We rent robots to trade shows and university laboratories, and we build and repair our own fleet.
We want a battery-powered, two-legged walking robot of human shape and size, for demonstrations and motion research.

1. We need 50 a year. Aim for a build cost of 60,000 euros each, parts and labour.
2. Height is about 1.6 m. Anything from 1.5 to 1.7 m will do.
3. Mass is 43 kg with the battery, so that two people can lift it out of its case.
4. It has 40 driven axes, the number our motion software addresses. Fingers aren't needed.
5. It walks, crouches and bows. Hips bend forward at least 120 degrees, knees at least 135, and the trunk bows at least 75.
6. It holds a pose on one leg for ten seconds with empty hands.
7. Each hand carries 8 kg, both with the forearm level and out at arm's length. It also rises from a crouch with both loads.
8. It runs 4 hours of mixed use on one charge. Our chargers are for 44.4 V lithium batteries and give 10 A.
9. A stop button sits within a bystander's reach on the front. After a stop, the joints must hold and not fold.
10. The head carries our depth camera (90 x 25 x 25 mm) and lidar (38 x 38 x 32 mm). Both look forward and stay out of the public's sight.
11. It works indoors, in the dry, on level floors.
12. A technician changes a failed main joint drive on site as a whole unit, with hand tools.
13. The public sees it close up: smooth white covers on head, trunk and limbs. They come off for service without harm.

# The design

**What the joints must hold**

The robot's 43 kg and two loads of 8 kg make 59 kg. I size for 65 kg, or 638 N, because drives tend to come out heavy.

1. **Spread the 40 axes where people bend.** Each leg has seven, the waist three, each arm nine, and neck and head five. The second pair of shoulder axes (shrug and reach) lets the shoulders move as a person's do.

2. **Take the load cases from the crouch, the toe and the outstretched arm.** Hip pitch to knee is 352 mm, so no crouch gives the knee a longer lever.

| Axis | Needs, N m | Rated / peak, N m |
|---|---|---|
| Knee, both legs | 65/2 x 9.81 x 0.352 = 112 | 86 / 281 |
| Knee, one leg | 224 | 86 / 281 |
| Hip pitch, both legs, weight over the knees | 112 | 172 / 450 |
| Hip roll, one-leg pose | about 46 | 44 / 127 |
| Ankle pitch, weight on the ball of the foot | 638 x 0.104 = 66 | 71 / 148 |
| Ankle roll, weight 34 mm off centre | 22 | 20.5 / 43 |
| Waist pitch, level bow, hands empty | about 44 | 86 / 281 |
| Waist roll, 45 degree lean, hands empty | about 45 | 52 / 138 |
| Elbow, forearm level | 78.5 x 0.256 = 20 | 28 / 74 |
| Shoulder pitch and roll, full reach | 78.5 x 0.496 = 39 | 28 / 74 |
| Shrug, arm out sideways | 78.5 x 0.623 = 49 | 28 / 74 |
| Arm twist, forearm across | 20 | 9.8 / 54 |
| Wrist pitch | 78.5 x 0.018 = 1.4 | 3.4 / 8.4 |

The "about" figures rest on estimated link masses. Arm figures are for the payload alone. For ankle roll, the controller must keep steady weight within 20.5 / 638 = 32 mm of centre. Hip yaw, ankle yaw, waist yaw and reach carry little gravity torque when upright; tilt sizes the first three.

Shrug's 49 N m is too much for its 28 to hold steadily, so each lowered shrug link rests on a stop milled on the chest frame. At a lever of 64 mm the stop bears 49 / 0.064 = 770 N, and the controller eases the drive off while the load presses the link down.

**Twenty-nine drums from five sizes**

3. **Build the main drives ourselves.** Complete actuators at an assumed 1,500 euros each would take 43,500 of the 60,000 euros. I buy strain wave gear sets and frameless motors, and turn the housings. That makes 1,450 drives a year, enough to run in batches.

4. **Let the gear be the limit.** Motor torque times ratio exceeds gear rating in every size. In the knee, 1.4 x 100 = 140 N m stands against 86, and 3.9 x 100 = 390 against 281. Knee size follows from the one-leg case: the next size down peaks at 127 N m and fails at 224. The smallest size is rated 9.8 N m and fails at the elbow. Waist roll gets a 100:1 set, because the 80:1 set's 44 N m falls just short of the 45 needed.

5. **Make them short and hollow.** The drums are 52 to 78 mm long and 54 to 110 mm across. An output tube runs back through the shaft. It carries a magnet ring to the driver board and lets a cable through. A spring-applied brake sits on each shaft.

6. **Support tilt where one drive hangs on another.** The hip's 450 N m tilts the roll and yaw drives beside it, so these have wider output bearings that take 465 N m at rest. The ankle yaw and waist bearings take 290 against 281. Both margins leave out the body's weight and shocks, so the bearings aren't proven until these are added. Hip, knee and waist forks also have a ball bearing on the drum's far side, so the output bearing doesn't carry the fork alone.

7. **Centre on pilots and drive by friction.** The hip drive's eight M5 screws sit on a 100 mm circle. At about 11 kN each and a friction of 0.15, they hold 8 x 11 x 0.15 x 50 = 660 N m, against a peak of 450.

**An ankle without a drum at the floor**

8. **Put two drives in the calf and rods to the heel.** A drive on the ankle axis itself would need the knee's size to hold 66 N m steadily. That 90 mm drum, on an axis 48 mm above the floor, would leave 3 mm for the foot. Two smaller drives turn 30 mm cranks instead. Together they pitch the foot, and against each other they roll it. With each drive's current limited to 58 N m, and rod and crank square, the peak rod force is 58 N m / 0.03 m = 1.9 kN, and the rod ends take 6 kN. Out of square the force grows, and its worst over the ankle's travel is still to be worked out.

9. **Use bought actuators for wrists, neck and head.** The torques about their axes are a few newton metres. Five 36 mm rotary servos and six 13 mm linear ones do it, and the linear pairs work like the ankle.

**Light links without tooling**

10. **Mill the links from 7075 flat bar.** Fifty robots a year don't pay for casting dies, and weld seams would lose this alloy's strength. Most deep pockets have 5.2 mm corners, for a 10 mm cutter. Shin frame, shin spar, foot and most arm brackets serve both sides, which doubles their batches.

11. **Sinter the covers in PA12, 2 mm thick, and paint them white.** That includes the chest yoke and the shoulder blades: in grey they would miss the brief. Moulds would cost more than the parts at this volume. M3 screws, mostly through posts, hold them. Shoulder, knee and hip joints stay largely bare, because covers there would limit the bend.

12. **Hide the sensors behind a tinted visor.** Camera and lidar share one plate on the head's last servo.

**Power in the chest**

13. **Split the battery in two.** One block would fill the chest's middle. Two packs of 66 x 88 x 186 mm leave 78 mm between them for power board, contactor and computer. They hold 44.4 V x 25 Ah = 1,110 Wh, which allows a mean of 277 W over 4 hours.

14. **Run one hybrid lead down each limb, from plug to plug.** It passes most joints in loops, and goes through the bores of knee, arm twist and wrist twist. Where the lead gets thinner, a fuse in the plug guards it: 15 A at the knee and 2 A at the elbow.

15. **Stop by removing power.** The chest button and the computer's enable line lie in series with the contactor's coil. When it drops, the brakes close. Their hubs slip at nine tenths of the joint's peak, which spares the gears.

**Making**

- Drive housings, shields, caps, tubes and shafts: turned, then drilled or milled; shafts hard anodised for the seal.
- Links, forks, brackets and frames: milled 7075.
- Ankle rods: turned 7075, tapped at both ends.
- Covers and hand balls: sintered PA12, painted.
- Visor: polycarbonate sheet, drawn hot over a tool.
- Soles, chest window and heat pads: laser-cut sheet.
- Wrist and neck joint blocks: milled phosphor bronze.
- Driver and power boards: etched FR4, populated.
- Bought: gear sets, motors, brakes, bearings, servos, battery packs, computer, sensors, plugs.

**Assembly**

1. Build each drive: shaft into housing, then gear, stator, end shield, magnet rings, board and cap.
2. Screw the three roll drives into the pelvis frame.
3. Build and hang the legs, from hip to foot.
4. Add waist ring and waist pitch drive, then the chest with its yaw drive and fork.
5. Fit neck post and arms, then power board, battery packs and the bridge with the computer.
6. Fit the head, and the remaining covers last.

For service, covers come off first. Then the link on a drive's output is unscrewed, at hip, knee and waist the fork's far cheek too, and the drive leaves as a unit on its own screws.

**Check against the brief**

1. Volume and cost: not costed, so neither is shown. Parts, labour and shop time for 1,450 drives a year must be summed. Own drives, five repeated sizes, shared left and right parts, and almost no tooling serve the aim.
2. Height: met, about 1.61 m.
3. Mass: missed. The parts add up to an estimated 47.7 kg, nearly 5 kg over, and the larger arm drives in 7 add 1.3 kg in gear sets and motors alone. With both loads that makes 47.7 + 1.3 + 16 = 65 kg, all that I size for. Question to the buyer: may it stay heavier if the winch in 9 lifts it from its case?
4. Axes: met, 40.
5. Bends: met, with hips 142, knees 155 and bow 90 degrees. Walking is to be tested.
6. One-leg pose: to be tested. Hip roll works slightly above its rating, so it must get the waist roll's 100:1 teeth (52 N m).
7. Payload: to be tested with the forearm level. Elbow and shoulder stay within their ratings, but the wrist servo's bearing takes 78.5 x 0.171 = 13 N m of tilt. At full reach shoulder pitch and roll exceed their ratings but not their peaks, as do arm twist when the forearm is bent across and shrug when it is raised off its stop, so steady carrying is missed and a short lift is all that remains. Steady carrying needs the waist roll's drive (52 N m) at shoulder pitch and roll, and the elbow's (28) at arm twist. The reach drive's bearing takes 78.5 x 0.587 = 46 N m of tilt, which, like the wrist servo's, is still to be checked against the bearing's limit. The plain hand ball has no grip; a load needs a sling or holder, which isn't designed yet. It must bolt to the hand base in the ball's place, and close round the load so that it can't slip off. Rising from the crouch is also peak work, to be tested.
8. Running time: to be tested. Released brakes (24 x 3 + 5 x 6 W) and the computer (25 W) alone take 127 of the 277 W, so the motors' mean must be worked out first. Voltage is met, and a 10 A charge takes about 2.5 hours.
9. Stop: button's place met, on the chest 1.22 m above the floor. It is drawn white and must become red on yellow (ISO 13850). Main joints and servos have brakes, but the linear actuators at neck and wrists have none and may sag, so holding is missed there. They must be bought with power-off brakes, and may come out longer. A robot that freezes in mid-step can also topple. A rolling frame must catch it, also after a push, by a line to the chest frame on a locking reel with a winch. Slack enough for a crouch would let it fall onto a bystander.
10. Sensors: room met, with both drawn at the brief's sizes behind the visor; their view through the visor is to be tested.
11. Floors: met for dry halls. Plugs and cable loops aren't proof against rain. The sole ends 34 mm behind the ankle, so a backward push has little to work against, and the line in 9 must catch the robot.
12. Drive exchange: to be tested. Each cap is set to its joint's plug direction, so a spare must be built for its place. The ankle yaw drive's flange screws can be reached only with an angled driver and the knee drive out.
13. Covers: partly met. Head, trunk, arms, thighs and the fronts of the shins have white covers, which come off without harm, as their M3 screws sit in metal threads. Calves, feet, upper back and most main joints stay bare. The joints need stretch sleeves that keep fingers out, and the other bare parts PA12 covers.

**Next**

The model that follows has none of these changes yet. All six hold up its release.

1. Size line, reel, frame and the line's anchor on the chest frame for a fall with both loads, and test that they stop it short of a bystander.
2. Find braked actuators that fit neck and forearms.
3. Redraw arms and hip roll gears, draw the load holder, then sum mass, cost, power, and arm, waist, leg, bearing and rod loads.
4. Get the buyer's answer on mass.
5. Try the sleeves in full bends.
6. Draw the other covers, and the stop button in its colours.

design.py (build123d, millimetres) builds the pieces and their assembly, and ends with product, the parts list, where each made piece names the folder of its shop programs. Its other words: bodies: what moves as one, the first standing still; joins: how the copies of a body hold; joints: a tree, each at 0 in the pose drawn; loops: pins that close a linkage; couples: gears, screws, belts and cables; cables: drawn only; order: each copy with the way it comes from, and how far; show: about six seconds of the product at work; yearly: how many are made in a year; spec: the ratings, loads, sizes and flows of such a product; drives: what moves each axis; tools: tool points with their payload; balances: it walks, flies, swims or balances. Part 1 of 4:

FILE: design.py
"""Two-legged humanoid, 1.6 m, 40 axes. It faces +y, and its right hand is +x."""

import math
from bisect import bisect
from collections import defaultdict, namedtuple
from functools import cache
from itertools import accumulate
from types import SimpleNamespace

from build123d import *


# ---------------------------------------------------------------- fits and screws
PRESS = 0.03  # a pressed shaft is this much over its hole
BEARING_PRESS = 0.012  # a ball bearing's ring is this tight on its shaft (k5) or in its seat (N7)
SLIP = 0.02  # a pilot is this much under its bore
BOND = 0.05  # play of a bonded seat
SHRINK = 0.08  # an end shield is this much over the bore of its housing
LEAD_IN = 0.4  # chamfer of bores, pilots and shaft ends
PITCH = {2: 0.4, 2.5: 0.45, 3: 0.5, 4: 0.7, 5: 0.8, 6: 1}
CLEARANCE = {2: 2.4, 2.5: 2.9, 3: 3.4, 4: 4.5, 5: 5.5, 6: 6.6}
HEAD = {2: 3.8, 2.5: 4.5, 3: 5.5, 4: 7, 5: 8.5, 6: 10}  # ISO 4762
COUNTERBORE = {2: 4.3, 2.5: 5.1, 3: 6.1, 4: 7.6, 5: 9.2, 6: 10.7}
KEY = {2: 1.5, 2.5: 2, 3: 2.5, 4: 3, 5: 4, 6: 5}
SUNK_HEAD = 2.24  # ISO 10642: head diameter over thread diameter

X, Y, Z = Vector(1, 0, 0), Vector(0, 1, 0), Vector(0, 0, 1)
LOW = (Align.CENTER, Align.CENTER, Align.MIN)
HIGH = (Align.CENTER, Align.CENTER, Align.MAX)

# All screws are class 12.9 and go in with a medium thread locker.
# A set of screws: thread, length, the thickness clamped under the head, where the heads bear (shanks along -z), countersunk or not.
Screws = namedtuple("Screws", "m length grip seats sunk", defaults=[False])


def facing(point, way, across=None):
    """A place at point whose z looks along way."""
    return Plane(Vector(point), x_dir=across or (Y if abs(Vector(way).X) > 0.9 else X), z_dir=way).location


def bolt_circle(diameter, count, z=0, first=None, flip=False):
    first = 180 / count if first is None else first
    return [Rot(0, 0, first + k * 360 / count) * Pos(diameter / 2, 0, z) * Rot(180 * flip, 0, 0) for k in range(count)]


def moved(screws, place):
    return screws._replace(seats=[place * seat for seat in screws.seats])


def threads(screws, spare=1):
    """The tapped holes of a bought part that these screws go into."""
    return [{"male": False, "d": screws.m, "pitch": PITCH[screws.m], "from": list((seat * Pos(0, 0, -screws.grip)).position),
             "to": list((seat * Pos(0, 0, -screws.length - spare)).position)} for seat in screws.seats]


# ---------------------------------------------------------------- sketches and features
def outline(*corners):
    """A sketch through corners (u, v) or (u, v, radius)."""
    points, runs = [Vector(c[:2]) for c in corners], []
    for k, corner in enumerate(corners):
        here, radius = points[k], corner[2] if len(corner) > 2 else 0
        back, on = (points[k - 1] - here).normalized(), (points[(k + 1) % len(points)] - here).normalized()
        half = math.radians(back.get_angle(on)) / 2
        leg = radius / math.tan(half)
        runs.append((here + back * leg, here + (back + on).normalized() * (radius / math.sin(half) - radius), here + on * leg) if radius else (here,))
    return joined(runs)


def belt(*wheels):
    """A sketch that runs anticlockwise round circles (u, v, radius); a negative radius is a hollow, 0 a corner."""
    tangents = []
    for (u0, v0, r0), (u1, v1, r1) in zip(wheels, wheels[1:] + wheels[:1]):
        tangents.append(math.atan2(v1 - v0, u1 - u0) - math.asin((r1 - r0) / math.hypot(u1 - u0, v1 - v0)))
    runs = []
    for k, (u, v, r) in enumerate(wheels):
        a, b = tangents[k - 1], tangents[k]
        turn = (b - a) % math.tau if r > 0 else -((a - b) % math.tau)
        runs.append([Vector(u + r * math.sin(t), v - r * math.cos(t)) for t in ((a, a + turn / 2, b) if r else (a,))])
    return joined(runs)


def joined(runs):
    edges = []
    for run, following in zip(runs, runs[1:] + runs[:1]):
        if len(run) == 3:
            edges.append(Edge.make_three_point_arc(*run))
        if (following[0] - run[-1]).length > 1e-6:
            edges.append(Edge.make_line(run[-1], following[0]))
    return Face(Wire(edges))


def disc(diameter, u=0, v=0):
    return Face(Wire.make_circle(diameter / 2, Plane((u, v, 0))))


def oblong(u0, u1, v0, v1, radius=0):
    return outline((u0, v0, radius), (u1, v0, radius), (u1, v1, radius), (u0, v1, radius))


def both_sides(*corners):
    """An outline from its +u half."""
    return outline(*corners, *((-c[0], *c[1:]) for c in reversed(corners) if c[0]))


def pad(axis, low, high, sketch, mode=Mode.ADD):
    """Extrudes a sketch along an axis. Its (u, v) are (y, z) along X, (x, z) along Y and (x, y) along Z."""
    plane, way = {"X": (Plane.YZ.offset(low), X), "Y": (Plane.XZ.offset(-low), Y), "Z": (Plane.XY.offset(low), Z)}[axis]
    extrude(plane.location * sketch, amount=high - low, dir=way, mode=mode)


def pocket(axis, low, high, sketch):
    pad(axis, low, high, sketch, Mode.SUBTRACT)


def trim(axis, sketch):
    """Cuts the piece to this outline as seen along the axis."""
    pad(axis, -500, 500, sketch, Mode.INTERSECT)


def half_section(*points):
    """The sketch of a turned shape from (diameter, z) or (diameter, z, chamfer)."""
    flat, corners = [Vector(p[0] / 2, p[1]) for p in points], []
    for k, point in enumerate(points):
        ways = [(flat[j % len(flat)] - flat[k]).normalized() for j in (k - 1, k + 1)]
        corners += [flat[k] + way * point[2] for way in ways] if len(point) > 2 else [flat[k]]
    return Plane.XZ.location * joined([(corner,) for corner in corners])


def bore(seats, *steps):
    """Cuts a stepped hole, given as (diameter, z) from its top down, at each seat."""
    tool = Solid.revolve(half_section((0, steps[0][1]), *steps, (0, steps[-1][1])), 360, Axis.Z)
    add([seat * tool for seat in seats], mode=Mode.SUBTRACT)


def clearance_holes(screws, above=0):
    """Through holes for the screws, counterbored from above their seats or countersunk."""
    d, head = CLEARANCE[screws.m], SUNK_HEAD * screws.m
    if screws.sunk:
        top = [(head, 0), (d, (d - head) / 2)]
    else:
        top = [(COUNTERBORE[screws.m], above), (COUNTERBORE[screws.m], 0), (d, 0)] if above else [(d, 0)]
    bore(screws.seats, *top, (d, -screws.grip))


def tapped_holes(screws, through=0):
    """Threads for the screws: through so much metal, or blind with the tap drill run on."""
    m, pitch = screws.m, PITCH[screws.m]
    if through:
        return bore(screws.seats, (m, -screws.grip), (m, -screws.grip - through))
    end = -screws.length - 2 * pitch
    bore(screws.seats, (m, -screws.grip), (m, end), (m - pitch, end), (m - pitch, end - 2 * pitch))


def ring(outside, inside, low, high):
    with BuildPart() as part:
        revolve(half_section((inside, low), (outside, low), (outside, high), (inside, high)), Axis.Z)
    return part.part


def mirrored(piece):
    with BuildPart() as other:
        add(piece)
        mirror(about=Plane.YZ, mode=Mode.REPLACE)
    return other.part


@cache
def make_screw(m, length, sunk=False):
    head = SUNK_HEAD * m if sunk else HEAD[m]
    top = [(m, (m - head) / 2), (head, 0), (0, 0)] if sunk else [(m, 0), (head, 0), (head, m), (0, m)]
    with BuildPart() as screw:
        revolve(half_section((0, -length), (m, -length), *top), Axis.Z)
        with BuildSketch(Plane.XY.offset(0 if sunk else m)):
            RegularPolygon(KEY[m] * (0.4 if sunk else 0.5), 6, major_radius=False)
        extrude(amount=-0.45 * m, mode=Mode.SUBTRACT)
    return screw.part


# ---------------------------------------------------------------- sculpted shells
SHELL_WALL, SEAM, BOSS, SHELL_GRIP = 2, 0.3, 9.4, 3.5
UPRIGHT = Plane((0, 0, 0), x_dir=Z, z_dir=Y)  # rows are then (z, x0, x1, y0, y1, fullness)


def section(x, y0, y1, z0, z1, n, mid, slope, side):
    """The outline across X at x: y0 to y1 wide at height mid, z0 to z1 high. n: 2 an ellipse, 3 full, 6 nearly square; (above, below) if they differ. Both halves lean in from mid by slope, the draft."""
    y, half, edges = (y0 + y1) / 2, (y1 - y0) / 2, []
    for high, power in zip((z1 - mid, z0 - mid), n if isinstance(n, tuple) else (n, n)):
        if abs(high) < 1e-6:
            edges.append(Edge.make_line((x, y1, mid), (x, y0, mid)))
            continue
        lean = min(slope * abs(high), 0.6 * half)
        turns = [k * math.pi / 400 for k in range(401)]
        rise = [abs(math.sin(t)) ** (2 / power) if 0 < k < 400 else 0 for k, t in enumerate(turns)]
        fine = [Vector(x, y + (half - lean * r) * math.copysign(abs(math.cos(t)) ** (2 / power), math.cos(t)), mid + high * r) for t, r in zip(turns, rise)]
        run = [0, *accumulate((b - a).length for a, b in zip(fine, fine[1:]))]
        spots = [(bisect(run, s := run[-1] * k / 12) - 1, s) for k in range(1, 12)]
        points = [fine[0], *(fine[i] + (fine[i + 1] - fine[i]) * ((s - run[i]) / (run[i + 1] - run[i])) for i, s in spots), fine[-1]]
        ways = [Vector(0, -lean, way * high).normalized() * (run[-1] / 12) for way in (1, -1)]
        edges.append(Edge.make_spline(points, ways, parameters=list(range(13)), scale=False))
    return Wire([edges[side < 0], Edge.make_line((x, y0, mid), (x, y1, mid))] if side else edges)


def rounded(s, depth, how):
    """Rows that close the end s over depth: a "dome", a barrel about "y" or "z" (which narrows at its tip, for draft), or "flat" with an edge of that radius."""
    x, y0, y1, z0, z1, n, mid = s
    y, out = (y0 + y1) / 2, []
    for f in (0.12, 0.2, 0.3, 0.4, 0.5, 0.6, 0.7, 0.8, 0.87, 0.93, 0.97, 0.99, 1):
        fy, fz = {"dome": (f, f), "y": (1, f), "z": (f, 1 - (1 - f) ** 4 * 1.3), "flat": (1, 1)}[how]
        edge = abs(depth) * (1 - f) * (how == "flat")
        out.append((x + depth * (1 - math.sqrt(1 - f * f)), y + (y0 - y) * fy + edge, y + (y1 - y) * fy - edge, mid + (z0 - mid) * fz + edge, mid + (z1 - mid) * fz - edge, n, mid))
    return out


def even(rows):
    """Rows at even steps, on curves that pass through the given ones and never overshoot them: a loft through uneven sections bulges."""
    flat = [(*r[:5], *(r[5] if isinstance(r[5], tuple) else (r[5], r[5])), r[6]) for r in rows]
    steps = [math.hypot(b[0] - a[0], max(abs(v - u) for u, v in zip(a[1:5], b[1:5]))) for a, b in zip(flat, flat[1:])]
    rates = [[(v - u) / h for u, v in zip(a, b)] for a, b, h in zip(flat, flat[1:], steps)]
    slopes = [rates[0], *([2 * p * q / (p + q) if p * q > 0 else 0 for p, q in zip(a, b)] for a, b in zip(rates, rates[1:])), rates[-1]]
    out, count = [], min(max(round(sum(steps) / 15), 20), 40)
    for i in range(count):
        s, k = i * sum(steps) / (count - 1), 0
        while k < len(steps) - 1 and s > steps[k]:
            s, k = s - steps[k], k + 1
        t, h = s / steps[k], steps[k]
        r = [(1 + 2 * t) * (1 - t) ** 2 * a + t * (1 - t) ** 2 * h * p + t * t * (3 - 2 * t) * b + t * t * (t - 1) * h * q for a, b, p, q in zip(flat[k], flat[k + 1], slopes[k], slopes[k + 1])]
        out.append((*r[:5], (r[5], r[6]), r[7]))
    return out


def laid(rows, wall, start, end, past):
    rows = [(*r[:5], r[5] if len(r) > 5 else 2.5, r[6] if len(r) > 6 else (r[3] + r[4]) / 2) for r in rows]
    if wall:
        slope = lambda k, i: (rows[min(k + 1, len(rows) - 1)][i] - rows[max(k - 1, 0)][i]) / (rows[min(k + 1, len(rows) - 1)][0] - rows[max(k - 1, 0)][0])
        rows = [(r[0], *(r[i] + wall * math.hypot(1, slope(k, i)) * (1 if i % 2 else -1) for i in range(1, 5)), *r[5:]) for k, r in enumerate(rows)]
    for way, how in ((1, start), (-1, end)):
        first, rest = (rows[0], rows[1:]) if way > 0 else (rows[-1], rows[-2::-1])
        first = (first[0] + way * (wall if how else -past * bool(wall)), *first[1:])
        rows = ((rounded(first, way * max(how[0] - wall, 1), how[1]) if how else [first]) + rest)[::way]
    return even(rows)


def body(rows, wall=0.0, start=None, end=None, side=0, past=1.0, draft=1.5, at=Plane.XY):
    """A smooth solid along X through rows (x, y0, y1, z0, z1, n, mid); n and mid may be left off; mid = z0 (a flat bottom) is for solid bodies with square or dome ends only.
    start, end: (depth, "dome", "y", "z" or "flat") closes that end inside the first or last x, round or with an edge radius, and the next row lies further in than depth; None cuts it square and leaves it open.
    With wall: the room inside, which runs past an open end. side: 1 or -1 gives only what lies above or below mid; a room then reaches 1 past it, so that a half shell is the one less the other. at: where X, Y and Z lie."""
    rows = [(*r[:6], r[6] - side * bool(wall)) for r in laid(rows, wall, start, end, past)]
    near = [(rows[max(k - 1, 0)], rows[min(k + 1, len(rows) - 1)]) for k in range(len(rows))]
    steep = [min(math.hypot(1, max(abs(b[1] - a[1]), abs(b[2] - a[2])) / (b[0] - a[0])), 4) for a, b in near]
    return Solid.make_loft([at * section(*r, math.tan(math.radians(draft)) * s, side) for r, s in zip(rows, steep)])


@cache
def skin(rows, wall=0.0):
    return body(rows, wall, draft=0, at=UPRIGHT)


def hollow(rows):
    add(skin(rows))
    add(skin(rows, SHELL_WALL), mode=Mode.SUBTRACT)


def shell_screws(way, *points):
    """M3 screws that hold a shell at these points of its frame, driven from the side that way looks to."""
    return Screws(3, 8, SHELL_GRIP, [facing(Vector(point) + way * SHELL_GRIP, way) for point in points])


def bosses(screws, within, reach=110):
    """Posts from a shell's wall to its frame, with the screws sunk in them."""
    for seat in screws.seats:
        add(within & (seat * Solid.make_cylinder(BOSS / 2, reach, Plane.XY.offset(-screws.grip))))
    clearance_holes(screws, reach)


# ---------------------------------------------------------------- joint drives
# Five sizes. z = 0 is the face that seats on the link; the output looks along +z, the cap along -z.
# The two large sizes share their bearings, brake, magnet rings and board
WALL, SEAL_WIDTH, SHAFT_BEARING_WIDTH, BOARD_THICKNESS, GAP_PAD = 3, 3, 4, 1.6, 1
HOUSING_PILOT, OUTPUT_PILOT, SLEEVE = 1.5, 2, 4
RING_GROOVE, RING_THICKNESS, RING_WALL = 0.5, 0.4, 1  # the spiral ring that keeps the wave generator on its shaft
SOCKET_WIDTH, SOCKET_DEPTH, PORT_X, PORT_Z, PLUG = 17, 3.5, 4, 2, 7
STUB, STUB_BEARING, STUB_WIDTH, CHEEK_GAP = 20, 32, 7, 1  # bearing 6804 in the far cheek of a fork
PHASE_ANGLES, SUPPLY_X, SUPPLY_INSET = (-4, 30, 64), 6.8, 5.4  # where the leads are soldered into the board
CORES = {
    "small": SimpleNamespace(journal=12, bearing=18, seal=16, hub=21, shaft_bore=9, tube=8, tube_bore=6, pilot=12, brake=24, brake_length=4.5,
                             output_ring=12.5, motor_ring=24, band=3, board=49, board_circle=43.5, lead_circle=41.4, lead_hole=2.15, lead_way=3.5, screw=2.5, ceiling=1.5, flat=0.35, groove=10.6, land=0.8, stub=False),
    "large": SimpleNamespace(journal=20, bearing=27, seal=25, hub=32, shaft_bore=16, tube=15, tube_bore=12, pilot=22, brake=48, brake_length=6.5,
                             output_ring=20, motor_ring=36, band=4, board=83, board_circle=76, lead_circle=70, lead_hole=3, lead_way=4.2, screw=3, ceiling=2.5, flat=0.6, groove=18.4, land=1.1, stub=True)}
#        outside, teeth, cup, spline, boss, plate, output ring, mount (count, M, circle), output (count, M, circle), core
GEARS = {14: (54, 35.6, 11, 5, 36, 5, 29, (6, 3, 44), (8, 4, 22), "small"),
         17: (64, 43.2, 12, 5.5, 46, 5, 38, (8, 3, 54), (8, 4, 29), "small"),
         20: (74, 50.8, 14, 6, 57, 5, 50, (12, 3, 65), (12, 4, 37), "small"),
         25: (90, 63.5, 17, 7, 67, 7, 58, (12, 4, 77), (12, 5, 48), "large"),
         32: (110, 81.3, 22, 9, 88, 8, 77, (8, 5, 100), (10, 6, 64), "large")}
# Hip and knee tilt the roll and yaw drives next to them with their whole torque, so these have a wider output bearing on a flange
#               size, flange, boss, output ring, mount
WIDE = {"17W": (17, 74, 57, 50, (12, 3, 65)), "20W": (20, 82, 66, 58, (12, 3, 74))}
FLANGE_DEPTH, FLANGE_EDGE = 8, 2
TILT = {20: 290, "17W": 290, "20W": 465}  # N m that these output bearings take at rest
#         stator, stack, length over the windings, stator bore, rotor bore, rim, N m, peak N m, rpm, stator grams, rotor grams
MOTORS = {14: (50, 8, 16, 35, 26, 1.6, 0.25, 0.7, 7500, 83, 33),
          17: (60, 10, 19, 43, 33, 1.8, 0.5, 1.4, 6000, 138, 54),
          20: (70, 10, 20, 51, 40, 2, 0.75, 2.1, 6000, 192, 72),
          25: (85, 13, 24, 63, 51, 2.2, 1.4, 3.9, 5000, 332, 120),
          32: (100, 15, 27, 75, 62, 2.5, 2.4, 6.7, 4000, 505, 177)}
POLES = 16  # of each motor, and of the magnet ring that commutates it
RATINGS = {14: (100, 9.8, 54), 17: (80, 28, 74), 20: (80, 44, 127), 25: (100, 86, 281), 32: (100, 172, 450)}  # ratio, rated and peak N m
WAIST_ROLL_RATING = (100, 52, 138)  # size 20 with finer teeth
ANKLE_YAW_PEAK, ANKLE_PEAK = 44, 148  # the drivers' current limits
SHIN_FUSE, WRIST_FUSE = 15, 2  # A


def drive_sizes(size, *wide):
    outside, teeth, cup, spline, boss, plate, output_ring, mount, output, family = GEARS[size]
    flange, boss, output_ring, mount = wide or (outside, boss, output_ring, mount)
    stator, stack, length, stator_bore, rotor_bore, rim, torque, peak_torque, rpm, stator_grams, rotor_grams = MOTORS[size]
    seat_radius = flange / 2 + 0.5 * bool(wide)  # of the plate that it is screwed to
    ratio, rated, peak = RATINGS[size]
    speed, core = 6 * rpm / ratio, CORES[family]
    face = plate + 1  # the output's face
    race = -3  # the output bearing's back
    split = race - cup  # where reducer and motor housing meet
    cam_front = split + 7.8
    winding_front = split - WALL - 1
    winding_back = winding_front - length
    stack_front = winding_front - (length - stack) / 2
    shield = winding_back - 1
    housing_end = shield - 2.5
    board = winding_back - 8  # the side with the parts
    back = board - BOARD_THICKNESS - 0.9 - core.ceiling
    brake_disc = winding_back + 2.3 + core.brake_length
    mount_grip, output_grip = plate - mount[1], {4: 2.5, 5: 2, 6: 3}[output[1]]
    mount_screws = Screws(mount[1], 2 * mount[1] + 2, mount_grip, bolt_circle(mount[2], mount[0], mount_grip))
    output_screws = Screws(output[1], 8 if output[1] == 4 else 10, output_grip, bolt_circle(output[2], output[0], face + output_grip))
    housing_screws = Screws(core.screw, 6, WALL, bolt_circle(stator - 10, 3, split - WALL, 90, True), True)
    cap_screws = Screws(core.screw, 8 if family == "small" else 10, board - back, bolt_circle(core.board_circle, 3, back, 90, True), True)
    return SimpleNamespace(**locals())


DRIVE = {size: drive_sizes(size) for size in GEARS} | {kind: drive_sizes(*sizes) for kind, sizes in WIDE.items()}


@cache
def make_output_bearing_race(size):
    """Outer ring of the crossed roller bearing; its boss is the pilot for the link."""
    d = DRIVE[size]
    low, wall, throat = d.split + d.spline, d.output_ring + 0.06, max(d.teeth + 2, d.output_ring + 1)
    rim = [(d.flange, 0, FLANGE_EDGE), (d.flange, -FLANGE_DEPTH), (d.outside, -FLANGE_DEPTH)] if d.wide else [(d.outside, 0)]
    with BuildPart() as race:
        revolve(half_section((wall, d.plate), (d.boss - SLIP, d.plate, LEAD_IN), (d.boss - SLIP, 0), *rim, (d.outside, low), (throat, low),
                             (throat, d.race), (wall, d.race), (wall, -1), (wall + 4, 1), (wall, 3)), Axis.Z)
        bore(d.mount_screws.seats, (d.mount[1], -d.mount_grip), (d.mount[1], -d.mount_screws.length - 1))
    return race.part


@cache
def make_output_bearing_ring(size):
    """Inner ring of that bearing; the crossed rollers are drawn as a ridge on it."""
    d = DRIVE[size]
    with BuildPart() as output:
        revolve(half_section((d.core.pilot - PRESS - SLIP, d.face), (d.output_ring, d.face), (d.output_ring, 3), (d.output_ring + 4, 1), (d.output_ring, -1), (d.output_ring, d.race),
                             (d.core.tube + 1, d.race), (d.core.tube + 1, 0), (d.core.pilot - PRESS - SLIP, 0)), Axis.Z)
        bore(d.output_screws.seats, (d.output[1], -d.output_grip), (d.output[1], -d.output_screws.length - 1))
    return output.part


@cache
def make_circular_spline(size):
    d = DRIVE[size]
    lip, top = d.outside - 3, d.split + d.spline
    with BuildPart() as spline:
        revolve(half_section((d.teeth + 0.1, top), (d.outside, top), (d.outside, d.split - HOUSING_PILOT + 0.2), (lip, d.split - HOUSING_PILOT + 0.2), (lip, d.split), (d.teeth + 0.1, d.split)), Axis.Z)
        bore(d.housing_screws.seats, (d.core.screw, -WALL), (d.core.screw, -d.housing_screws.length - 1))
    return spline.part


@cache
def make_flexspline(size):
    d = DRIVE[size]
    boss, inside = 0.62 * d.teeth, d.teeth - 1.6
    with BuildPart() as cup:
        revolve(half_section((d.core.journal, d.race), (boss, d.race), (boss, d.race - 0.6), (d.teeth - 0.4, d.race - 0.6), (d.teeth - 0.4, d.split + d.spline), (d.teeth, d.split + d.spline),
                             (d.teeth, d.split + 0.4), (inside, d.split + 0.4), (inside, d.race - 1.2), (boss, d.race - 1.2), (boss, d.race - 2.4), (d.core.journal, d.race - 2.4)), Axis.Z)
    return cup.part


@cache
def make_wave_generator(size):
    """The cam with its thin bearing; it is dished round the housing's hub, and two flats drive it."""
    d = DRIVE[size]
    rim, seat, dish, balls = d.teeth - 1.7, d.core.journal - 1, d.core.hub + 1.4, 0.84 * d.teeth
    with BuildPart() as cam:
        revolve(half_section((seat, d.cam_front), (dish + 2, d.cam_front), (dish + 4, d.split + d.spline), (rim, d.split + d.spline), (rim, d.split + 0.6), (balls + 2, d.split + 0.6), (balls + 2, d.split + 1.6),
                             (balls - 2, d.split + 1.6), (balls - 2, d.split + 0.6), (dish, d.split + 0.6), (dish, d.split + 4.6), (seat, d.split + 4.6)), Axis.Z)
        for side in (1, -1):
            pad("Z", d.split + 4.6, d.cam_front, oblong(-seat / 3, seat / 3, side * (seat / 2 - d.core.flat), side * (seat / 2 + 1)))
    return cam.part


@cache
def make_retaining_ring(family):
    c = CORES[family]
    with BuildPart() as keeper:
        add(ring(c.groove + 2 * RING_WALL, c.groove, 0, RING_THICKNESS))
        pocket("Z", 0, RING_THICKNESS, oblong(-1, 1, 0, c.groove))  # its ends; the second turn, which bridges them, is left off
    return keeper.part


@cache
def make_motor_housing(size):
    d, c = DRIVE[size], DRIVE[size].core
    floor, lip = d.split - WALL, d.outside - 3 - SLIP
    seat = floor + SHAFT_BEARING_WIDTH
    with BuildPart() as housing:
        revolve(half_section((c.seal, seat + SEAL_WIDTH), (c.hub, seat + SEAL_WIDTH, LEAD_IN), (c.hub, d.split), (lip, d.split, LEAD_IN), (lip, d.split - HOUSING_PILOT), (d.outside, d.split - HOUSING_PILOT),
                             (d.outside, d.housing_end), (d.stator + 1, d.housing_end, LEAD_IN), (d.stator + 1, d.shield), (d.stator + BOND, d.shield), (d.stator + BOND, d.stack_front),
                             (d.stator - 1.6, d.stack_front), (d.stator - 1.6, floor), (c.bearing + SLIP, floor, LEAD_IN), (c.bearing + SLIP, seat), (c.seal, seat)), Axis.Z)
        clearance_holes(d.housing_screws)
    return housing.part


@cache
def make_stator(size):
    d = DRIVE[size]
    coil, coil_bore, stack_back = d.stator - 2 * d.rim, d.stator_bore + 2.6, d.stack_front - d.stack
    with BuildPart() as stator:
        revolve(half_section((coil_bore, d.winding_front, 1), (coil, d.winding_front, 1), (coil, d.stack_front), (d.stator, d.stack_front), (d.stator, stack_back), (coil, stack_back), (coil, d.winding_back, 1),
                             (coil_bore, d.winding_back, 1), (coil_bore, stack_back), (d.stator_bore, stack_back), (d.stator_bore, d.stack_front), (coil_bore, d.stack_front)), Axis.Z)
    return stator.part


@cache
def make_rotor(size):
    d = DRIVE[size]
    return ring(d.stator_bore - 1.2, d.rotor_bore, d.stack_front - d.stack - 2, d.stack_front + 2)


@cache
def make_rotor_shaft(size):
    d, c = DRIVE[size], DRIVE[size].core
    nose, hub, collar, rotor = c.journal - 1 + PRESS, d.rotor_bore - BOND, c.journal + 1.6, d.stack_front + 2
    tip, tail, disc_back, journal = d.cam_front + RING_GROOVE + c.land, d.winding_back - 5, d.brake_disc + 1.5, c.journal + BEARING_PRESS
    with BuildPart() as shaft:
        revolve(half_section((c.shaft_bore, tip), (nose, tip, 0.3), (nose, tip - c.land), (c.groove, tip - c.land), (c.groove, d.cam_front), (nose, d.cam_front),
                             (nose, d.split + 4.6), (journal, d.split + 4.6, 0.2), (journal, d.split - WALL), (collar, d.split - WALL), (collar, rotor + 1),
                             (hub + 2, rotor + 1), (hub + 2, rotor), (hub, rotor), (hub, disc_back, LEAD_IN), (collar, disc_back), (collar, d.winding_back + 2, 0.3),
                             (journal, d.winding_back + 2), (journal, tail, LEAD_IN), (c.shaft_bore, tail)), Axis.Z)
        for side in (1, -1):
            pocket("Z", d.split + 4.6, tip, oblong(-nose, nose, side * ((c.journal - 1) / 2 - c.flat), side * nose))
        if c.stub:  # lightening holes in the large hubs
            bore(bolt_circle((hub + collar) / 2, 8), (10.2, rotor + 1), (10.2, disc_back))
    return shaft.part


def post_web(core, rim):
    """Joins one of the board's posts to the rim."""
    half = core.screw + 0.3 * (rim - core.board_circle) / 2
    end = math.sqrt(rim ** 2 / 4 - half ** 2)
    return belt((core.board_circle / 2, 0, core.screw), (end, -half, 0), (end, half, 0))


@cache
def make_end_shield(size):
    """Carries the rear bearing and the brake, and the board on three posts."""
    d, c = DRIVE[size], DRIVE[size].core
    rim, hub, deck, seat, leads = d.stator + 1 + SHRINK, d.winding_back + 2, d.shield - 2, c.bearing - BEARING_PRESS, d.stator / 2 - 7
    with BuildPart() as shield:
        revolve(half_section((seat, hub, LEAD_IN), (c.hub, hub, LEAD_IN), (c.hub, d.shield), (rim, d.shield, LEAD_IN), (rim, d.shield - 3.5), (rim - 3, d.shield - 3.5), (rim - 3, deck),
                             (c.bearing - 2, deck), (c.bearing - 2, hub - SHAFT_BEARING_WIDTH), (seat, hub - SHAFT_BEARING_WIDTH)), Axis.Z)
        for turn in bolt_circle(0, 3, first=90):
            pad("Z", d.board, deck, turn * disc(2 * c.screw, c.board_circle / 2))
            pad("Z", d.shield - 3.5, deck, turn * post_web(c, rim - 1))
        tapped_holes(d.cap_screws, d.shield - d.board)
        bore([Pos(0, -leads, 0)], (5.2, d.shield), (5.2, deck))  # the leads of brake and thermistor
        bore([Rot(0, 0, turn) * Pos(leads, 0, 0) for turn in PHASE_ANGLES], (c.lead_way, d.shield), (c.lead_way, deck))  # one for each of the motor's
    return shield.part


@cache
def make_drive_cap(size):
    d, c = DRIVE[size], DRIVE[size].core
    inside, mouth, ceiling, end = d.stator + 1 + SHRINK + SLIP, d.housing_end - 0.2, d.back + c.ceiling, d.back - CHEEK_GAP - STUB_WIDTH
    stub = [(STUB + 3, d.back), (STUB + 3, d.back - CHEEK_GAP), (STUB + BEARING_PRESS, d.back - CHEEK_GAP), (STUB + BEARING_PRESS, end, LEAD_IN), (c.tube_bore + 2, end, LEAD_IN)] if c.stub else [(c.tube_bore + 2, d.back, LEAD_IN)]
    with BuildPart() as cap:
        revolve(half_section((inside, mouth, 0.3), (d.outside, mouth), (d.outside, d.back, 1), *stub, (c.tube_bore + 2, ceiling), (inside, ceiling)), Axis.Z)
        for turn in bolt_circle(0, 3, first=90):
            pad("Z", ceiling, d.board - BOARD_THICKNESS, turn * post_web(c, inside + 1))
        clearance_holes(d.cap_screws)
        pocket("Z", d.board - 0.5, mouth, oblong(-SOCKET_WIDTH / 2, SOCKET_WIDTH / 2, -d.outside, 0))  # the socket's window
    return cap.part


@cache
def make_output_tube(size):
    """The cable way. Its head is the pilot for the next link, and its tail turns the output's magnet ring."""
    d, c = DRIVE[size], DRIVE[size].core
    head, tail = d.face + OUTPUT_PILOT, d.board + 1
    with BuildPart() as tube:
        revolve(half_section((c.tube_bore, head, 0.8), (c.pilot - SLIP, head, LEAD_IN), (c.pilot - SLIP, 0, LEAD_IN), (c.tube, 0), (c.tube, tail, 0.3), (c.tube_bore, tail, 0.3)), Axis.Z)
    return tube.part


@cache
def make_shaft_bearing_inner(family):
    c = CORES[family]
    return ring(c.journal + 2, c.journal, 0, SHAFT_BEARING_WIDTH)


@cache
def make_shaft_bearing_outer(family):
    c = CORES[family]
    with BuildPart() as outer:
        revolve(half_section((c.bearing, 0), (c.bearing, SHAFT_BEARING_WIDTH), (c.bearing - 2, SHAFT_BEARING_WIDTH), (c.bearing - 2, SHAFT_BEARING_WIDTH - 0.3), (c.journal + 2.06, SHAFT_BEARING_WIDTH - 0.3),
                             (c.journal + 2.06, 0.3), (c.bearing - 2, 0.3), (c.bearing - 2, 0)), Axis.Z)
    return outer.part


@cache
def make_shaft_seal(family):
    c = CORES[family]
    with BuildPart() as seal:
        revolve(half_section((c.seal + 0.1, 0), (c.seal + 0.1, SEAL_WIDTH), (c.seal - 1.4, SEAL_WIDTH), (c.seal - 1.4, 1.2), (c.journal + 0.8, 2.6), (c.journal, 2.4), (c.journal + 1.6, 0.4), (c.seal - 1, 0.4), (c.seal - 1, 0)), Axis.Z)
    return seal.part


@cache
def make_tube_sleeve(family):
    """Steadies the output tube in the shaft's tail, and keeps the reducer's grease off the board."""
    c = CORES[family]
    return ring(c.shaft_bore + PRESS, c.tube + 0.04, 0, SLEEVE)


@cache
def make_brake_coil(family):
    """Magnet body with its sprung, toothed armature. z = 0 is the end of the shield's hub."""
    c = CORES[family]
    with BuildPart() as coil:
        revolve(half_section((c.journal + 3, c.brake_length), (c.brake, c.brake_length), (c.brake, -1.5), (c.hub + BOND, -1.5), (c.hub + BOND, 0), (c.journal + 3, 0)), Axis.Z)
    return coil.part


@cache
def make_brake_disc(family):
    """The teeth ride on a slip hub, set to nine tenths of the joint's peak over its ratio"""
    c = CORES[family]
    return ring(c.brake - 1, c.journal + 1.6 + BOND, c.brake_length + 0.3, c.brake_length + 1.8)


@cache
def make_motor_magnet_ring(family):
    """A narrow band of poles on a carrier, well outside the output's ring. z = 0 is the board's face."""
    c = CORES[family]
    with BuildPart() as magnet:
        revolve(half_section((c.journal + BOND, 4.6), (c.motor_ring, 4.6), (c.motor_ring, 1.5), (c.motor_ring - c.band, 1.5), (c.motor_ring - c.band, 3), (c.journal + BOND, 3)), Axis.Z)
    return magnet.part


@cache
def make_output_magnet_ring(family):
    c = CORES[family]
    return ring(c.output_ring, c.tube + BOND, 1.5, 2.7)


@cache
def make_driver_board(family):
    c = CORES[family]
    with BuildPart() as board:
        with BuildSketch():
            Circle(c.board / 2)
            Circle(c.tube_bore / 2 + 1, mode=Mode.SUBTRACT)
            with PolarLocations(c.board_circle / 2, 3, 90):
                Circle(c.screw / 2 + 0.1, mode=Mode.SUBTRACT)
            with Locations(*(Rot(0, 0, turn) * Pos(c.lead_circle / 2, 0) for turn in PHASE_ANGLES), *(Pos(x, SUPPLY_INSET - c.board / 2) for x in (-SUPPLY_X, SUPPLY_X))):
                Circle(c.lead_hole / 2, mode=Mode.SUBTRACT)
        extrude(amount=BOARD_THICKNESS)
    return board.part


@cache
def make_insulator(family):
    """Soft, heat-conducting pad, squeezed between the board's solder side and the cap."""
    c = CORES[family]
    with BuildPart() as film:
        pad("Z", 0, GAP_PAD, disc(c.board))
        pocket("Z", 0, GAP_PAD, disc(c.tube_bore + 3))
        for turn in bolt_circle(0, 3, first=90):
            pocket("Z", 0, GAP_PAD, turn * oblong(c.board_circle / 2 - c.screw - 0.5, c.board, -c.screw - 1.6, c.screw + 1.6, 3))
    return film.part


def port_outline(x):
    """One corner is cut off, as its key."""
    return outline((x - 3.2, 0.4), (x + 3.2, 0.4), (x + 3.2, 2.4), (x + 2.2, 3.3), (x - 3.2, 3.3))


@cache
def make_drive_socket():
    """Sits in the cap's window; its back is y = 0."""
    with BuildPart() as socket:
        pad("Y", -SOCKET_DEPTH, 0, oblong(BOND - SOCKET_WIDTH / 2, SOCKET_WIDTH / 2 - BOND, -0.45, 4.1))
        for x in (-PORT_X, PORT_X):
            pocket("Y", -SOCKET_DEPTH, -1.5, port_outline(x))
    return socket.part


@cache
def make_drive_plug():
    """Right-angle plug, drawn in the middle of its port."""
    with BuildPart() as plug:
        pad("Y", -SOCKET_DEPTH, -1.5, port_outline(0))
        pad("Y", -SOCKET_DEPTH - PLUG, -SOCKET_DEPTH, oblong(-PLUG / 2, PLUG / 2, PORT_Z - PLUG / 2, PORT_Z + PLUG / 2, 1))
    return plug.part


CABLE_BUSHES = {14: 8, 12: 3.5, 8: 1.5, 7: 3.5}  # hole: length


@cache
def make_cable_bush(hole):
    """Lines a hole that a cable twists in; its collar lies on z = 0."""
    with BuildPart() as bush:
        revolve(half_section((hole - 2, 1, 0.5), (hole + 2.5, 1), (hole + 2.5, 0), (hole + 0.08, 0), (hole + 0.08, -CABLE_BUSHES[hole]), (hole - 2, -CABLE_BUSHES[hole])), Axis.Z)
    return bush.part


def mount_holes(size, place, above=None):
    """Pilot bore and screw holes of the plate that a drive's housing seats on."""
    d = DRIVE[size]
    top = above or d.plate
    bore([place], (d.boss, top), (d.boss, LEAD_IN), (d.boss + 2 * LEAD_IN, 0))
    clearance_holes(moved(d.mount_screws, place), top - d.mount_grip)


def output_holes(size, place, thickness, screws=None):
    """Pilot bore, which is the cable's way too, and screw holes of the flange that a drive's output turns."""
    d = DRIVE[size]
    screws = screws or d.output_screws
    bore([place], (d.core.pilot, d.face + thickness), (d.core.pilot, d.face + LEAD_IN), (d.core.pilot + 2 * LEAD_IN, d.face))
    clearance_holes(moved(screws, place), thickness - screws.grip)


# Small servo actuator for wrist twist, neck and head, bought complete. z = 0 is its back, the output looks along +z
SERVO, SERVO_LENGTH, SERVO_OUTPUT, SERVO_BORE, BRACKET = 36, 39.5, 30, 6, 4
SERVO_MOUNT = Screws(3, 8, BRACKET, bolt_circle(28, 4, -BRACKET, flip=True))
SERVO_FLANGE = Screws(3, 8, BRACKET, bolt_circle(23, 4, SERVO_LENGTH + BRACKET))


@cache
def make_servo_case():
    top, seat = SERVO_LENGTH - 1.5, SERVO_OUTPUT + 0.06
    with BuildPart() as case:
        revolve(half_section((SERVO_BORE, 0), (SERVO, 0, 0.5), (SERVO, top, 0.5), (seat, top), (seat, top - 2), (seat + 3, top - 3.5), (seat, top - 5), (seat, top - 7), (SERVO_BORE, top - 7)), Axis.Z)
        bore(SERVO_MOUNT.seats, (3, -BRACKET), (3, -SERVO_MOUNT.length - 1))
    return case.part


@cache
def make_servo_output():
    top = SERVO_LENGTH - 1.5
    with BuildPart() as output:
        revolve(half_section((SERVO_BORE, SERVO_LENGTH), (SERVO_OUTPUT, SERVO_LENGTH), (SERVO_OUTPUT, top - 2), (SERVO_OUTPUT + 3, top - 3.5), (SERVO_OUTPUT, top - 5), (SERVO_OUTPUT, top - 6.8), (SERVO_BORE, top - 6.8)), Axis.Z)
        bore(SERVO_FLANGE.seats, (3, -BRACKET), (3, -SERVO_FLANGE.length - 1))
    return output.part


def servo_holes(screws, place, thickness=BRACKET):
    clearance_holes(moved(screws, place), thickness - BRACKET)
    bore([place * Pos(0, 0, SERVO_LENGTH + thickness if screws is SERVO_FLANGE else 0)], (SERVO_BORE + 1, 0), (SERVO_BORE + 1, -thickness))


# Roller screw actuator for wrist and neck, bought with its two ball studs. The case's eye is at z = 0, the rod's at STRUT; the eyes look along x.
STRUT, STRUT_CASE, STRUT_BODY, STRUT_ROD, STRUT_STROKE = 126, 13, 70, 5, 12
STRUT_RATED, STRUT_PEAK, STRUT_SPEED = 120, 300, 0.06  # N, N and m/s
STUD_BALL, STUD_X, LUG = 6, 13.5, 5  # the balls stand STUD_X from the middle of a lug that is 2 LUG thick


def strut_eye(z):
    pad("X", -1.5, 1.5, disc(9, 0, z))
    add(Pos(0, 0, z) * Solid.make_sphere(STUD_BALL / 2 + 0.03), mode=Mode.SUBTRACT)


@cache
def make_strut_case():
    with BuildPart() as case:
        revolve(half_section((0, 3.5), (2.8, 3.5), (2.8, 8), (STRUT_CASE, 12), (STRUT_CASE, STRUT_BODY, 1.5), (STRUT_ROD + 0.06, STRUT_BODY), (STRUT_ROD + 0.06, 30), (0, 30)), Axis.Z)
        strut_eye(0)
    return case.part


@cache
def make_strut_rod():
    with BuildPart() as rod:
        revolve(half_section((0, 30 + STRUT_STROKE), (STRUT_ROD, 30 + STRUT_STROKE), (STRUT_ROD, STRUT - 9), (2.8, STRUT - 7), (2.8, STRUT - 3.5), (0, STRUT - 3.5)), Axis.Z)
        strut_eye(STRUT)
    return rod.part


@cache
def make_ball_stud():
    """The ball's centre is the origin, the M3 thread points along -z."""
    face = LUG - STUD_X
    with BuildPart() as stud:
        Sphere(STUD_BALL / 2)
        revolve(half_section((0, 0), (2.6, 0), (2.6, -5), (4.5, face + 2), (3, face + 2), (3, face - 4.5), (0, face - 4.5)), Axis.Z)
        with BuildSketch(Plane.XY.offset(face)):
            RegularPolygon(2.5, 6, major_radius=False)
        extrude(amount=2)
    return stud.part


def stud_hole(y, z):
    bore([facing((LUG, y, z), X)], (3, 0), (3, -2 * LUG))


# Small universal joint of wrist and neck: a bronze block on two pins, pitch at z = 0 and roll KNUCKLE_OFFSET below
KNUCKLE, KNUCKLE_OFFSET, KNUCKLE_PIN, KNUCKLE_PIN_LENGTH, KNUCKLE_EAR = 12, 6, 4, 20, 5
KNUCKLE_GAP, KNUCKLE_FORK = KNUCKLE / 2 + 0.05, KNUCKLE_PIN_LENGTH / 2


def pin_hole(point, way, diameter, length):
    bore([facing(point, way)], (diameter, length), (diameter, -length))


def cross_block(width, offset, radius):
    half = width / 2
    pad("X", -half, half, belt((0, 0, radius), (-half, -offset / 2, 0), (-half, -offset - radius, 0), (half, -offset - radius, 0), (half, -offset / 2, 0)))
    trim("Y", belt((0, -offset, radius), (half, -offset / 2, 0), (half, radius + 1, 0), (-half, radius + 1, 0), (-half, -offset / 2, 0)))


@cache
def make_knuckle():
    with BuildPart() as knuckle:
        cross_block(KNUCKLE, KNUCKLE_OFFSET, 4.5)
        pin_hole((0, 0, 0), X, KNUCKLE_PIN + 0.03, KNUCKLE)
        pin_hole((0, 0, -KNUCKLE_OFFSET), Y, KNUCKLE_PIN + 0.03, KNUCKLE)
    return knuckle.part


@cache
def make_pin(diameter, length):
    with BuildPart() as pin:
        revolve(half_section((0, 0), (diameter, 0, diameter / 10), (diameter, length, diameter / 10), (0, length)), Axis.Z)
    return pin.part


@cache
def make_spacer():
    return ring(6, 3.2, 0, SPACER)


# ---------------------------------------------------------------- pelvis and waist
HIP_HEIGHT, HIP_X, HIP_DROP = 925, 97, 98  # the hip's roll axis, and the pitch axis below it
WAIST_RISE, WAIST_DROP, CHEST_RISE = 15, 88, 62  # waist roll over hip roll, waist pitch over waist roll, chest over waist pitch
ROLL_FACE, WAIST_LUG_BACK, HIP_LUG_BACK, LUG_RADIUS = -50, -66, -69, 23  # the three roll drives look backward
HIP_BEND = 142
ROLL_SEAT = facing((0, ROLL_FACE + DRIVE[20].face, 0), -Y)
PELVIS_BACK, PELVIS_FRONT = ROLL_FACE + 1, -16
PELVIS_POSTS = [(side * x, z) for side in (1, -1) for x, z in ((48.5, -2), (38, -17))]
PELVIS_FRONT_SCREWS = shell_screws(Y, *((x, PELVIS_FRONT, z) for x, z in PELVIS_POSTS))
PELVIS_BACK_SCREWS = shell_screws(-Y, *((x, PELVIS_BACK, z) for x, z in PELVIS_POSTS))
PELVIS_FRONT_SKIN = ((-122, -60, 60, -20, 50, 2.5), (-70, -100, 100, -45, 64, 3), (-40, -120, 120, -54, 62, 3.5), (-8, -136, 136, -60, 51, 4.2), (20, -139, 139, -60, 48, 5), (44, -138, 138, -60, 47, 5))
PELVIS_BACK_SKIN = ((-52, -136, 136, -74, 40, 6), (-20, -142, 142, -77, 40, 6), (10, -144, 144, -76, 40, 6), (38, -142, 142, -73, 40, 6))


def drum_seat(size, way, across=None):
    """Where a drive sits that is centred on its joint."""
    d = DRIVE[size]
    return facing(way * -(d.face + d.back) / 2, way, across)


def drum_half(size):
    return (DRIVE[size].face - DRIVE[size].back) / 2


HIP_SEAT, KNEE_SEAT, WAIST_SEAT = drum_seat(32, -X, -Y), drum_seat(25, X, -Y), drum_seat(25, X, Z)
WAIST_YAW_SEAT = facing((0, 0, DRIVE[20].face), -Z, -X)
# far cheeks: distance from the axis to the screws, half their spacing, lean from straight up about +x
CHEEKS = {"hip": (71, 19, 172), "knee": (62, 11, -15), "waist": (56.5, 14, 0)}
CHEEK = STUB_WIDTH + 1


def cheek_place(joint, size, way):
    """A far cheek lies with its z outward and its y toward the screws."""
    return Rot(CHEEKS[joint][2], 0, 0) * facing(way * (drum_half(size) + CHEEK_GAP), way, Y * way.X)


def cheek_screws(joint):
    reach, half, _ = CHEEKS[joint]
    return Screws(5, 12, 3, [Pos(side * half, reach, 3) for side in (1, -1)])


CHEEK_PLACES = {"hip": cheek_place("hip", 32, X), "knee": cheek_place("knee", 25, -X), "waist": cheek_place("waist", 25, -X)}


def far_cheek(joint):
    reach, half, _ = CHEEKS[joint]
    hub, ear = {"hip": 27, "knee": 22, "waist": 19}[joint], (5.5 if joint == "waist" else 7.5)
    seat = STUB_BEARING - 0.02  # N7
    with BuildPart() as cheek:
        pad("Z", 0, CHEEK, belt((0, 0, hub), (half + 7.5 - ear, reach, ear), (ear - half - 7.5, reach, ear)))
        pocket("Z", CHEEK - 2, CHEEK, belt((0, hub + 5, half / 2), (0, reach - 14, half / 2 + 1)))
        bore([Location()], (STUB_BEARING - 4, CHEEK), (STUB_BEARING - 4, STUB_WIDTH), (seat, STUB_WIDTH), (seat, LEAD_IN), (seat + 2 * LEAD_IN, 0))
        clearance_holes(cheek_screws(joint), CHEEK)
    return cheek.part


@cache
def make_hip_cheek():
    return far_cheek("hip")


@cache
def make_knee_cheek():
    return far_cheek("knee")


@cache
def make_waist_cheek():
    return far_cheek("waist")


@cache
def make_cheek_bearing_inner():
    return ring(STUB + 3.8, STUB, 0, STUB_WIDTH)


@cache
def make_cheek_bearing_outer():
    with BuildPart() as outer:
        revolve(half_section((STUB_BEARING, 0), (STUB_BEARING, STUB_WIDTH), (STUB_BEARING - 3.8, STUB_WIDTH), (STUB_BEARING - 3.8, STUB_WIDTH - 0.3), (STUB + 3.9, STUB_WIDTH - 0.3),
                             (STUB + 3.9, 0.3), (STUB_BEARING - 3.8, 0.3), (STUB_BEARING - 3.8, 0)), Axis.Z)
    return outer.part


@cache
def make_pelvis_frame():
    """Three roll drives side by side, with a deep web between them whose horns reach round the hip drives"""
    seat, horn = ROLL_SEAT.position.Y, HIP_X - 30
    drives = (("20W", HIP_X, 0), (20, 0, WAIST_RISE), ("20W", -HIP_X, 0))
    with BuildPart() as frame:
        pad("Y", seat, PELVIS_FRONT, oblong(-62, 62, -45, 17))
        pad("Y", seat, -26, both_sides((horn, -45), (horn, 25), (57, 21), (50, 17, 8)))
        for size, x, z in drives:
            pocket("Y", seat, PELVIS_FRONT, disc(DRIVE[size].flange + 0.8, x, z))
        pad("Y", PELVIS_BACK, seat, oblong(-140, 140, -45, 60))
        half = [(50, -51, -20), (HIP_X, 0, DRIVE["20W"].seat_radius), (46, 29, -8.2)]
        trim("Y", belt((0, 2, 40), *half, (0, WAIST_RISE, DRIVE[20].seat_radius), *((-x, z, r) for x, z, r in reversed(half))))
        for size, x, z in drives:
            mount_holes(size, Pos(x, 0, z) * ROLL_SEAT)
        tapped_holes(PELVIS_FRONT_SCREWS)
        tapped_holes(PELVIS_BACK_SCREWS)
    return frame.part


def raised_thigh(side, grow=0):
    """The room that a thigh needs with the hip fully bent."""
    place = Pos(side * HIP_X, 0, -HIP_DROP) * Rot(HIP_BEND + 2, 0, 0) * Pos(side * THIGH_TOP.X, THIGH_TOP.Y, THIGH_TOP.Z)
    return place * Solid.extrude(Pos(0, 0, 40) * oblong(side * (-47 - grow), side * (58 + grow), -50 - grow, 45 + grow, 34 + grow), Z * -170)


@cache
def make_pelvis_front_shell():
    with BuildPart() as shell:
        hollow(PELVIS_FRONT_SKIN)
        for side in (1, -1):  # a scoop for each thigh, and the V's flanks drawn in, for the hip's whole bend
            add(skin(PELVIS_FRONT_SKIN, SHELL_WALL / 2) & raised_thigh(side, SHELL_WALL))
            add(raised_thigh(side), mode=Mode.SUBTRACT)
        trim("Y", both_sides((0, -120, 10), (43, -66, 30), (46, -28, 12), (122, -11, 16), (134, 42, 4), (78, 42, 10), (42, 2, 24)))
        pocket("Y", -100, 20, oblong(-200, 200, -200, 200))
        for side in (1, -1):  # decks over the hip roll drives
            add(skin(PELVIS_FRONT_SKIN, SHELL_WALL / 2) & extrude(Pos(0, 0, 38.5) * oblong(side * 93, side * 131, -35, 80, 12), amount=SHELL_WALL, dir=Z, mode=Mode.PRIVATE))
        bosses(PELVIS_FRONT_SCREWS, skin(PELVIS_FRONT_SKIN, SHELL_WALL / 2))
    return shell.part


@cache
def make_pelvis_back_shell():
    with BuildPart() as shell:
        hollow(PELVIS_BACK_SKIN)
        trim("Y", both_sides((0, -38, 30), (22, -47, 14), (72, -47, 25), (120, -8, 20), (120, 34, 8), (45, 34, 20), (30, 28, 20)))
        pocket("Y", -46, 100, oblong(-200, 200, -200, 200))
        bosses(PELVIS_BACK_SCREWS, skin(PELVIS_BACK_SKIN, SHELL_WALL / 2))
    return shell.part


def ring_radius(size):
    return DRIVE[size].outside / 2 + 3.5


def hung_ring(size, roll, seat, way, drop, skirt, back, nape):
    """A ring round a pitch drive, with a lug at the back for the roll drive's output, drop above it (or below, if negative). nape rounds the lug's back into the ring."""
    d, radius, up = DRIVE[size], ring_radius(size), int(math.copysign(1, drop))
    face, front, top = abs(seat.position.X), drum_half(size) - 1, abs(drop) + LUG_RADIUS
    shelf = abs(drop) - DRIVE[roll].seat_radius - 2.5
    lug = [(0, 0, radius), (ROLL_FACE + 5.2, shelf + 5.2, -5.2), (ROLL_FACE, top, 0), (back, top, 0), *nape]
    with BuildPart() as part:
        pad("X", -LUG_RADIUS, LUG_RADIUS, belt(*[(u, up * v, r) for u, v, r in lug][::up]))
        trim("Y", belt(*[(0, drop, LUG_RADIUS), *((way * u, up * v, 0) for u, v in ((-LUG_RADIUS, radius + 18), (skirt, radius - 22), (skirt, -radius - 1), (LUG_RADIUS, -radius - 1)))][::up * way]))
        pad("X", *sorted((way * skirt, way * front)), disc(2 * radius))
        pocket("X", *sorted((way * -50, way * face)), disc(d.outside + 0.6))
        mount_holes(size, seat)
        output_holes(roll, Pos(0, 0, drop) * ROLL_SEAT, ROLL_FACE - back)
    return part.part


@cache
def make_waist_ring():
    return hung_ring(25, 20, WAIST_SEAT, 1, -WAIST_DROP, 2, WAIST_LUG_BACK, ((WAIST_LUG_BACK + 14, 50, 14), (-53, 22, -8.2)))


@cache
def make_waist_fork():
    inner, under, half = drum_half(25), 51, 24
    with BuildPart() as fork:
        pad("Y", -30, 30, outline((inner, -31), (inner + 7, -31), (inner + 7, CHEST_RISE, 8), (-inner - CHEEK_GAP, CHEST_RISE), (-inner - CHEEK_GAP, under), (inner, under, 5.2)))
        trim("X", belt((0, 0, 30), (half, under - 8, 0), (half, CHEST_RISE, 0), (-half, CHEST_RISE, 0), (-half, under - 8, 0)))
        output_holes(25, WAIST_SEAT, 7)
        output_holes(20, Pos(0, 0, CHEST_RISE) * WAIST_YAW_SEAT, CHEST_RISE - under)
        tapped_holes(moved(cheek_screws("waist"), CHEEK_PLACES["waist"]))
    return fork.part


# ---------------------------------------------------------------- legs (drawn for the right side)
LEG_LEAN = 2.2  # the legs stand this much inward
THIGH_TOP = Vector(14, -10, -83)  # hip yaw, from hip pitch
KNEE = Vector(-14, -1, -269)  # from hip yaw
SHIN_TOP = Vector(0, 25, -56)  # ankle yaw, from the knee
CRANK_HEIGHTS, CRANK_FACE, CRANK, CRANK_BOSS = (-94.5, -160), -33, 30, 17.5
SHIN_FOOT, ANKLE, ANKLE_OFFSET = -202, -372, 12  # from ankle yaw: the frame's underside and the pitch axis; roll lies below pitch
SOLE = 3

ANKLE_HEIGHT = (Pos(HIP_X, 0, HIP_HEIGHT) * Rot(0, LEG_LEAN, 0) * Pos(THIGH_TOP + KNEE + SHIN_TOP + Z * (ANKLE - ANKLE_OFFSET - HIP_DROP))).position.Z
HIP_YAW_SEAT = facing((0, 0, -DRIVE[20].face), Z, Y)
ANKLE_YAW_SEAT = facing((0, 0, -DRIVE[17].face), Z, -X)
CRANK_SEAT = facing((0, CRANK_FACE + DRIVE[17].face, 0), -Y)
KNEE_FLANGE_SCREWS, ARM_FLANGE_SCREWS = (Screws(4, 12, 6, bolt_circle(d.output[2], d.output[0], d.face + 6)) for d in (DRIVE[17], DRIVE[14]))
SPAR_SCREWS = Screws(5, 12, 5, [facing((side * 14, y, SHIN_FOOT - 5), -Z) for side in (1, -1) for y in (-18, 2)])
THIGH_SKIN = ((-201, -46, 35, -10, 54, 3.6), (-180, -53, 40, -20, 56, 3), (-149, -58, 45, -27, 55, (2.6, 2.2)), (-93, -54, 56, -41, 48, (2.7, 2.25)), (-48, -47, 57, -44, 45, 2.9), (-4, -44.5, 54.5, -44.5, 44.5, 2.9))
THIGH_SEAM, THIGH_FRONT, THIGH_DECK = 8, 42, 1
CLIP_BORE, CLIP_BAND, CLIP_REACH = 6, 1.2, 11
CLIP = facing((8, THIGH_FRONT, -177), Y, -X)  # grips the leg's cable above the knee's loop
CLIP_SCREW = Screws(4, 8, 2 * CLIP_BAND, [Pos(CLIP_REACH, 0, 2 * CLIP_BAND)])
THIGH_OUTER_SCREWS = shell_screws(X, (47, 0, -40), (KNEE.X + drum_half(25) + 7, 24, -186))
THIGH_INNER_SCREWS = shell_screws(-X, (6, 2, -82), (-22, 24, -184))
SHIN_SKIN = ((-280, -21, 21, -16, 30, 2.6), (-225, -31, 31, -24, 36, 2.8), (-177, -40.5, 40.5, -36, 40, 3.6), (-100, -41.5, 41.5, -38, 44, 3.6), (-55, -41.5, 41.5, -38, 45, 3.4), (-22, -41.5, 41.5, -36, 42, 3.2))
SHIN_SCREWS = shell_screws(Y, (0, 12, SHIN_FOOT + 4.5), (0, 10, -262))
CROSS, CROSS_EAR, ANKLE_PIN, ANKLE_PIN_LENGTH = 22, 10, 8, 40
BUSH, BUSH_LENGTH, BUSH_FLANGE = 10, 7.5, 15
PULLING_THREAD, PULLING_DEPTH = 5, 8
ANKLE_GAP = CROSS / 2 + 1.1
HEEL, HEEL_LUG = Vector(0, -38, 10), 5  # the rods' bolt, from the roll axis
EYE_WIDTH, EYE_BALL, EYE_SHANK, EYE_SHOULDER, ROD_DIAMETER, THIN_NUT, LOCK_NUT = 12, 12.7, 36, 24, 10, 3, 4.7
RODS = (274, 208)  # between the balls
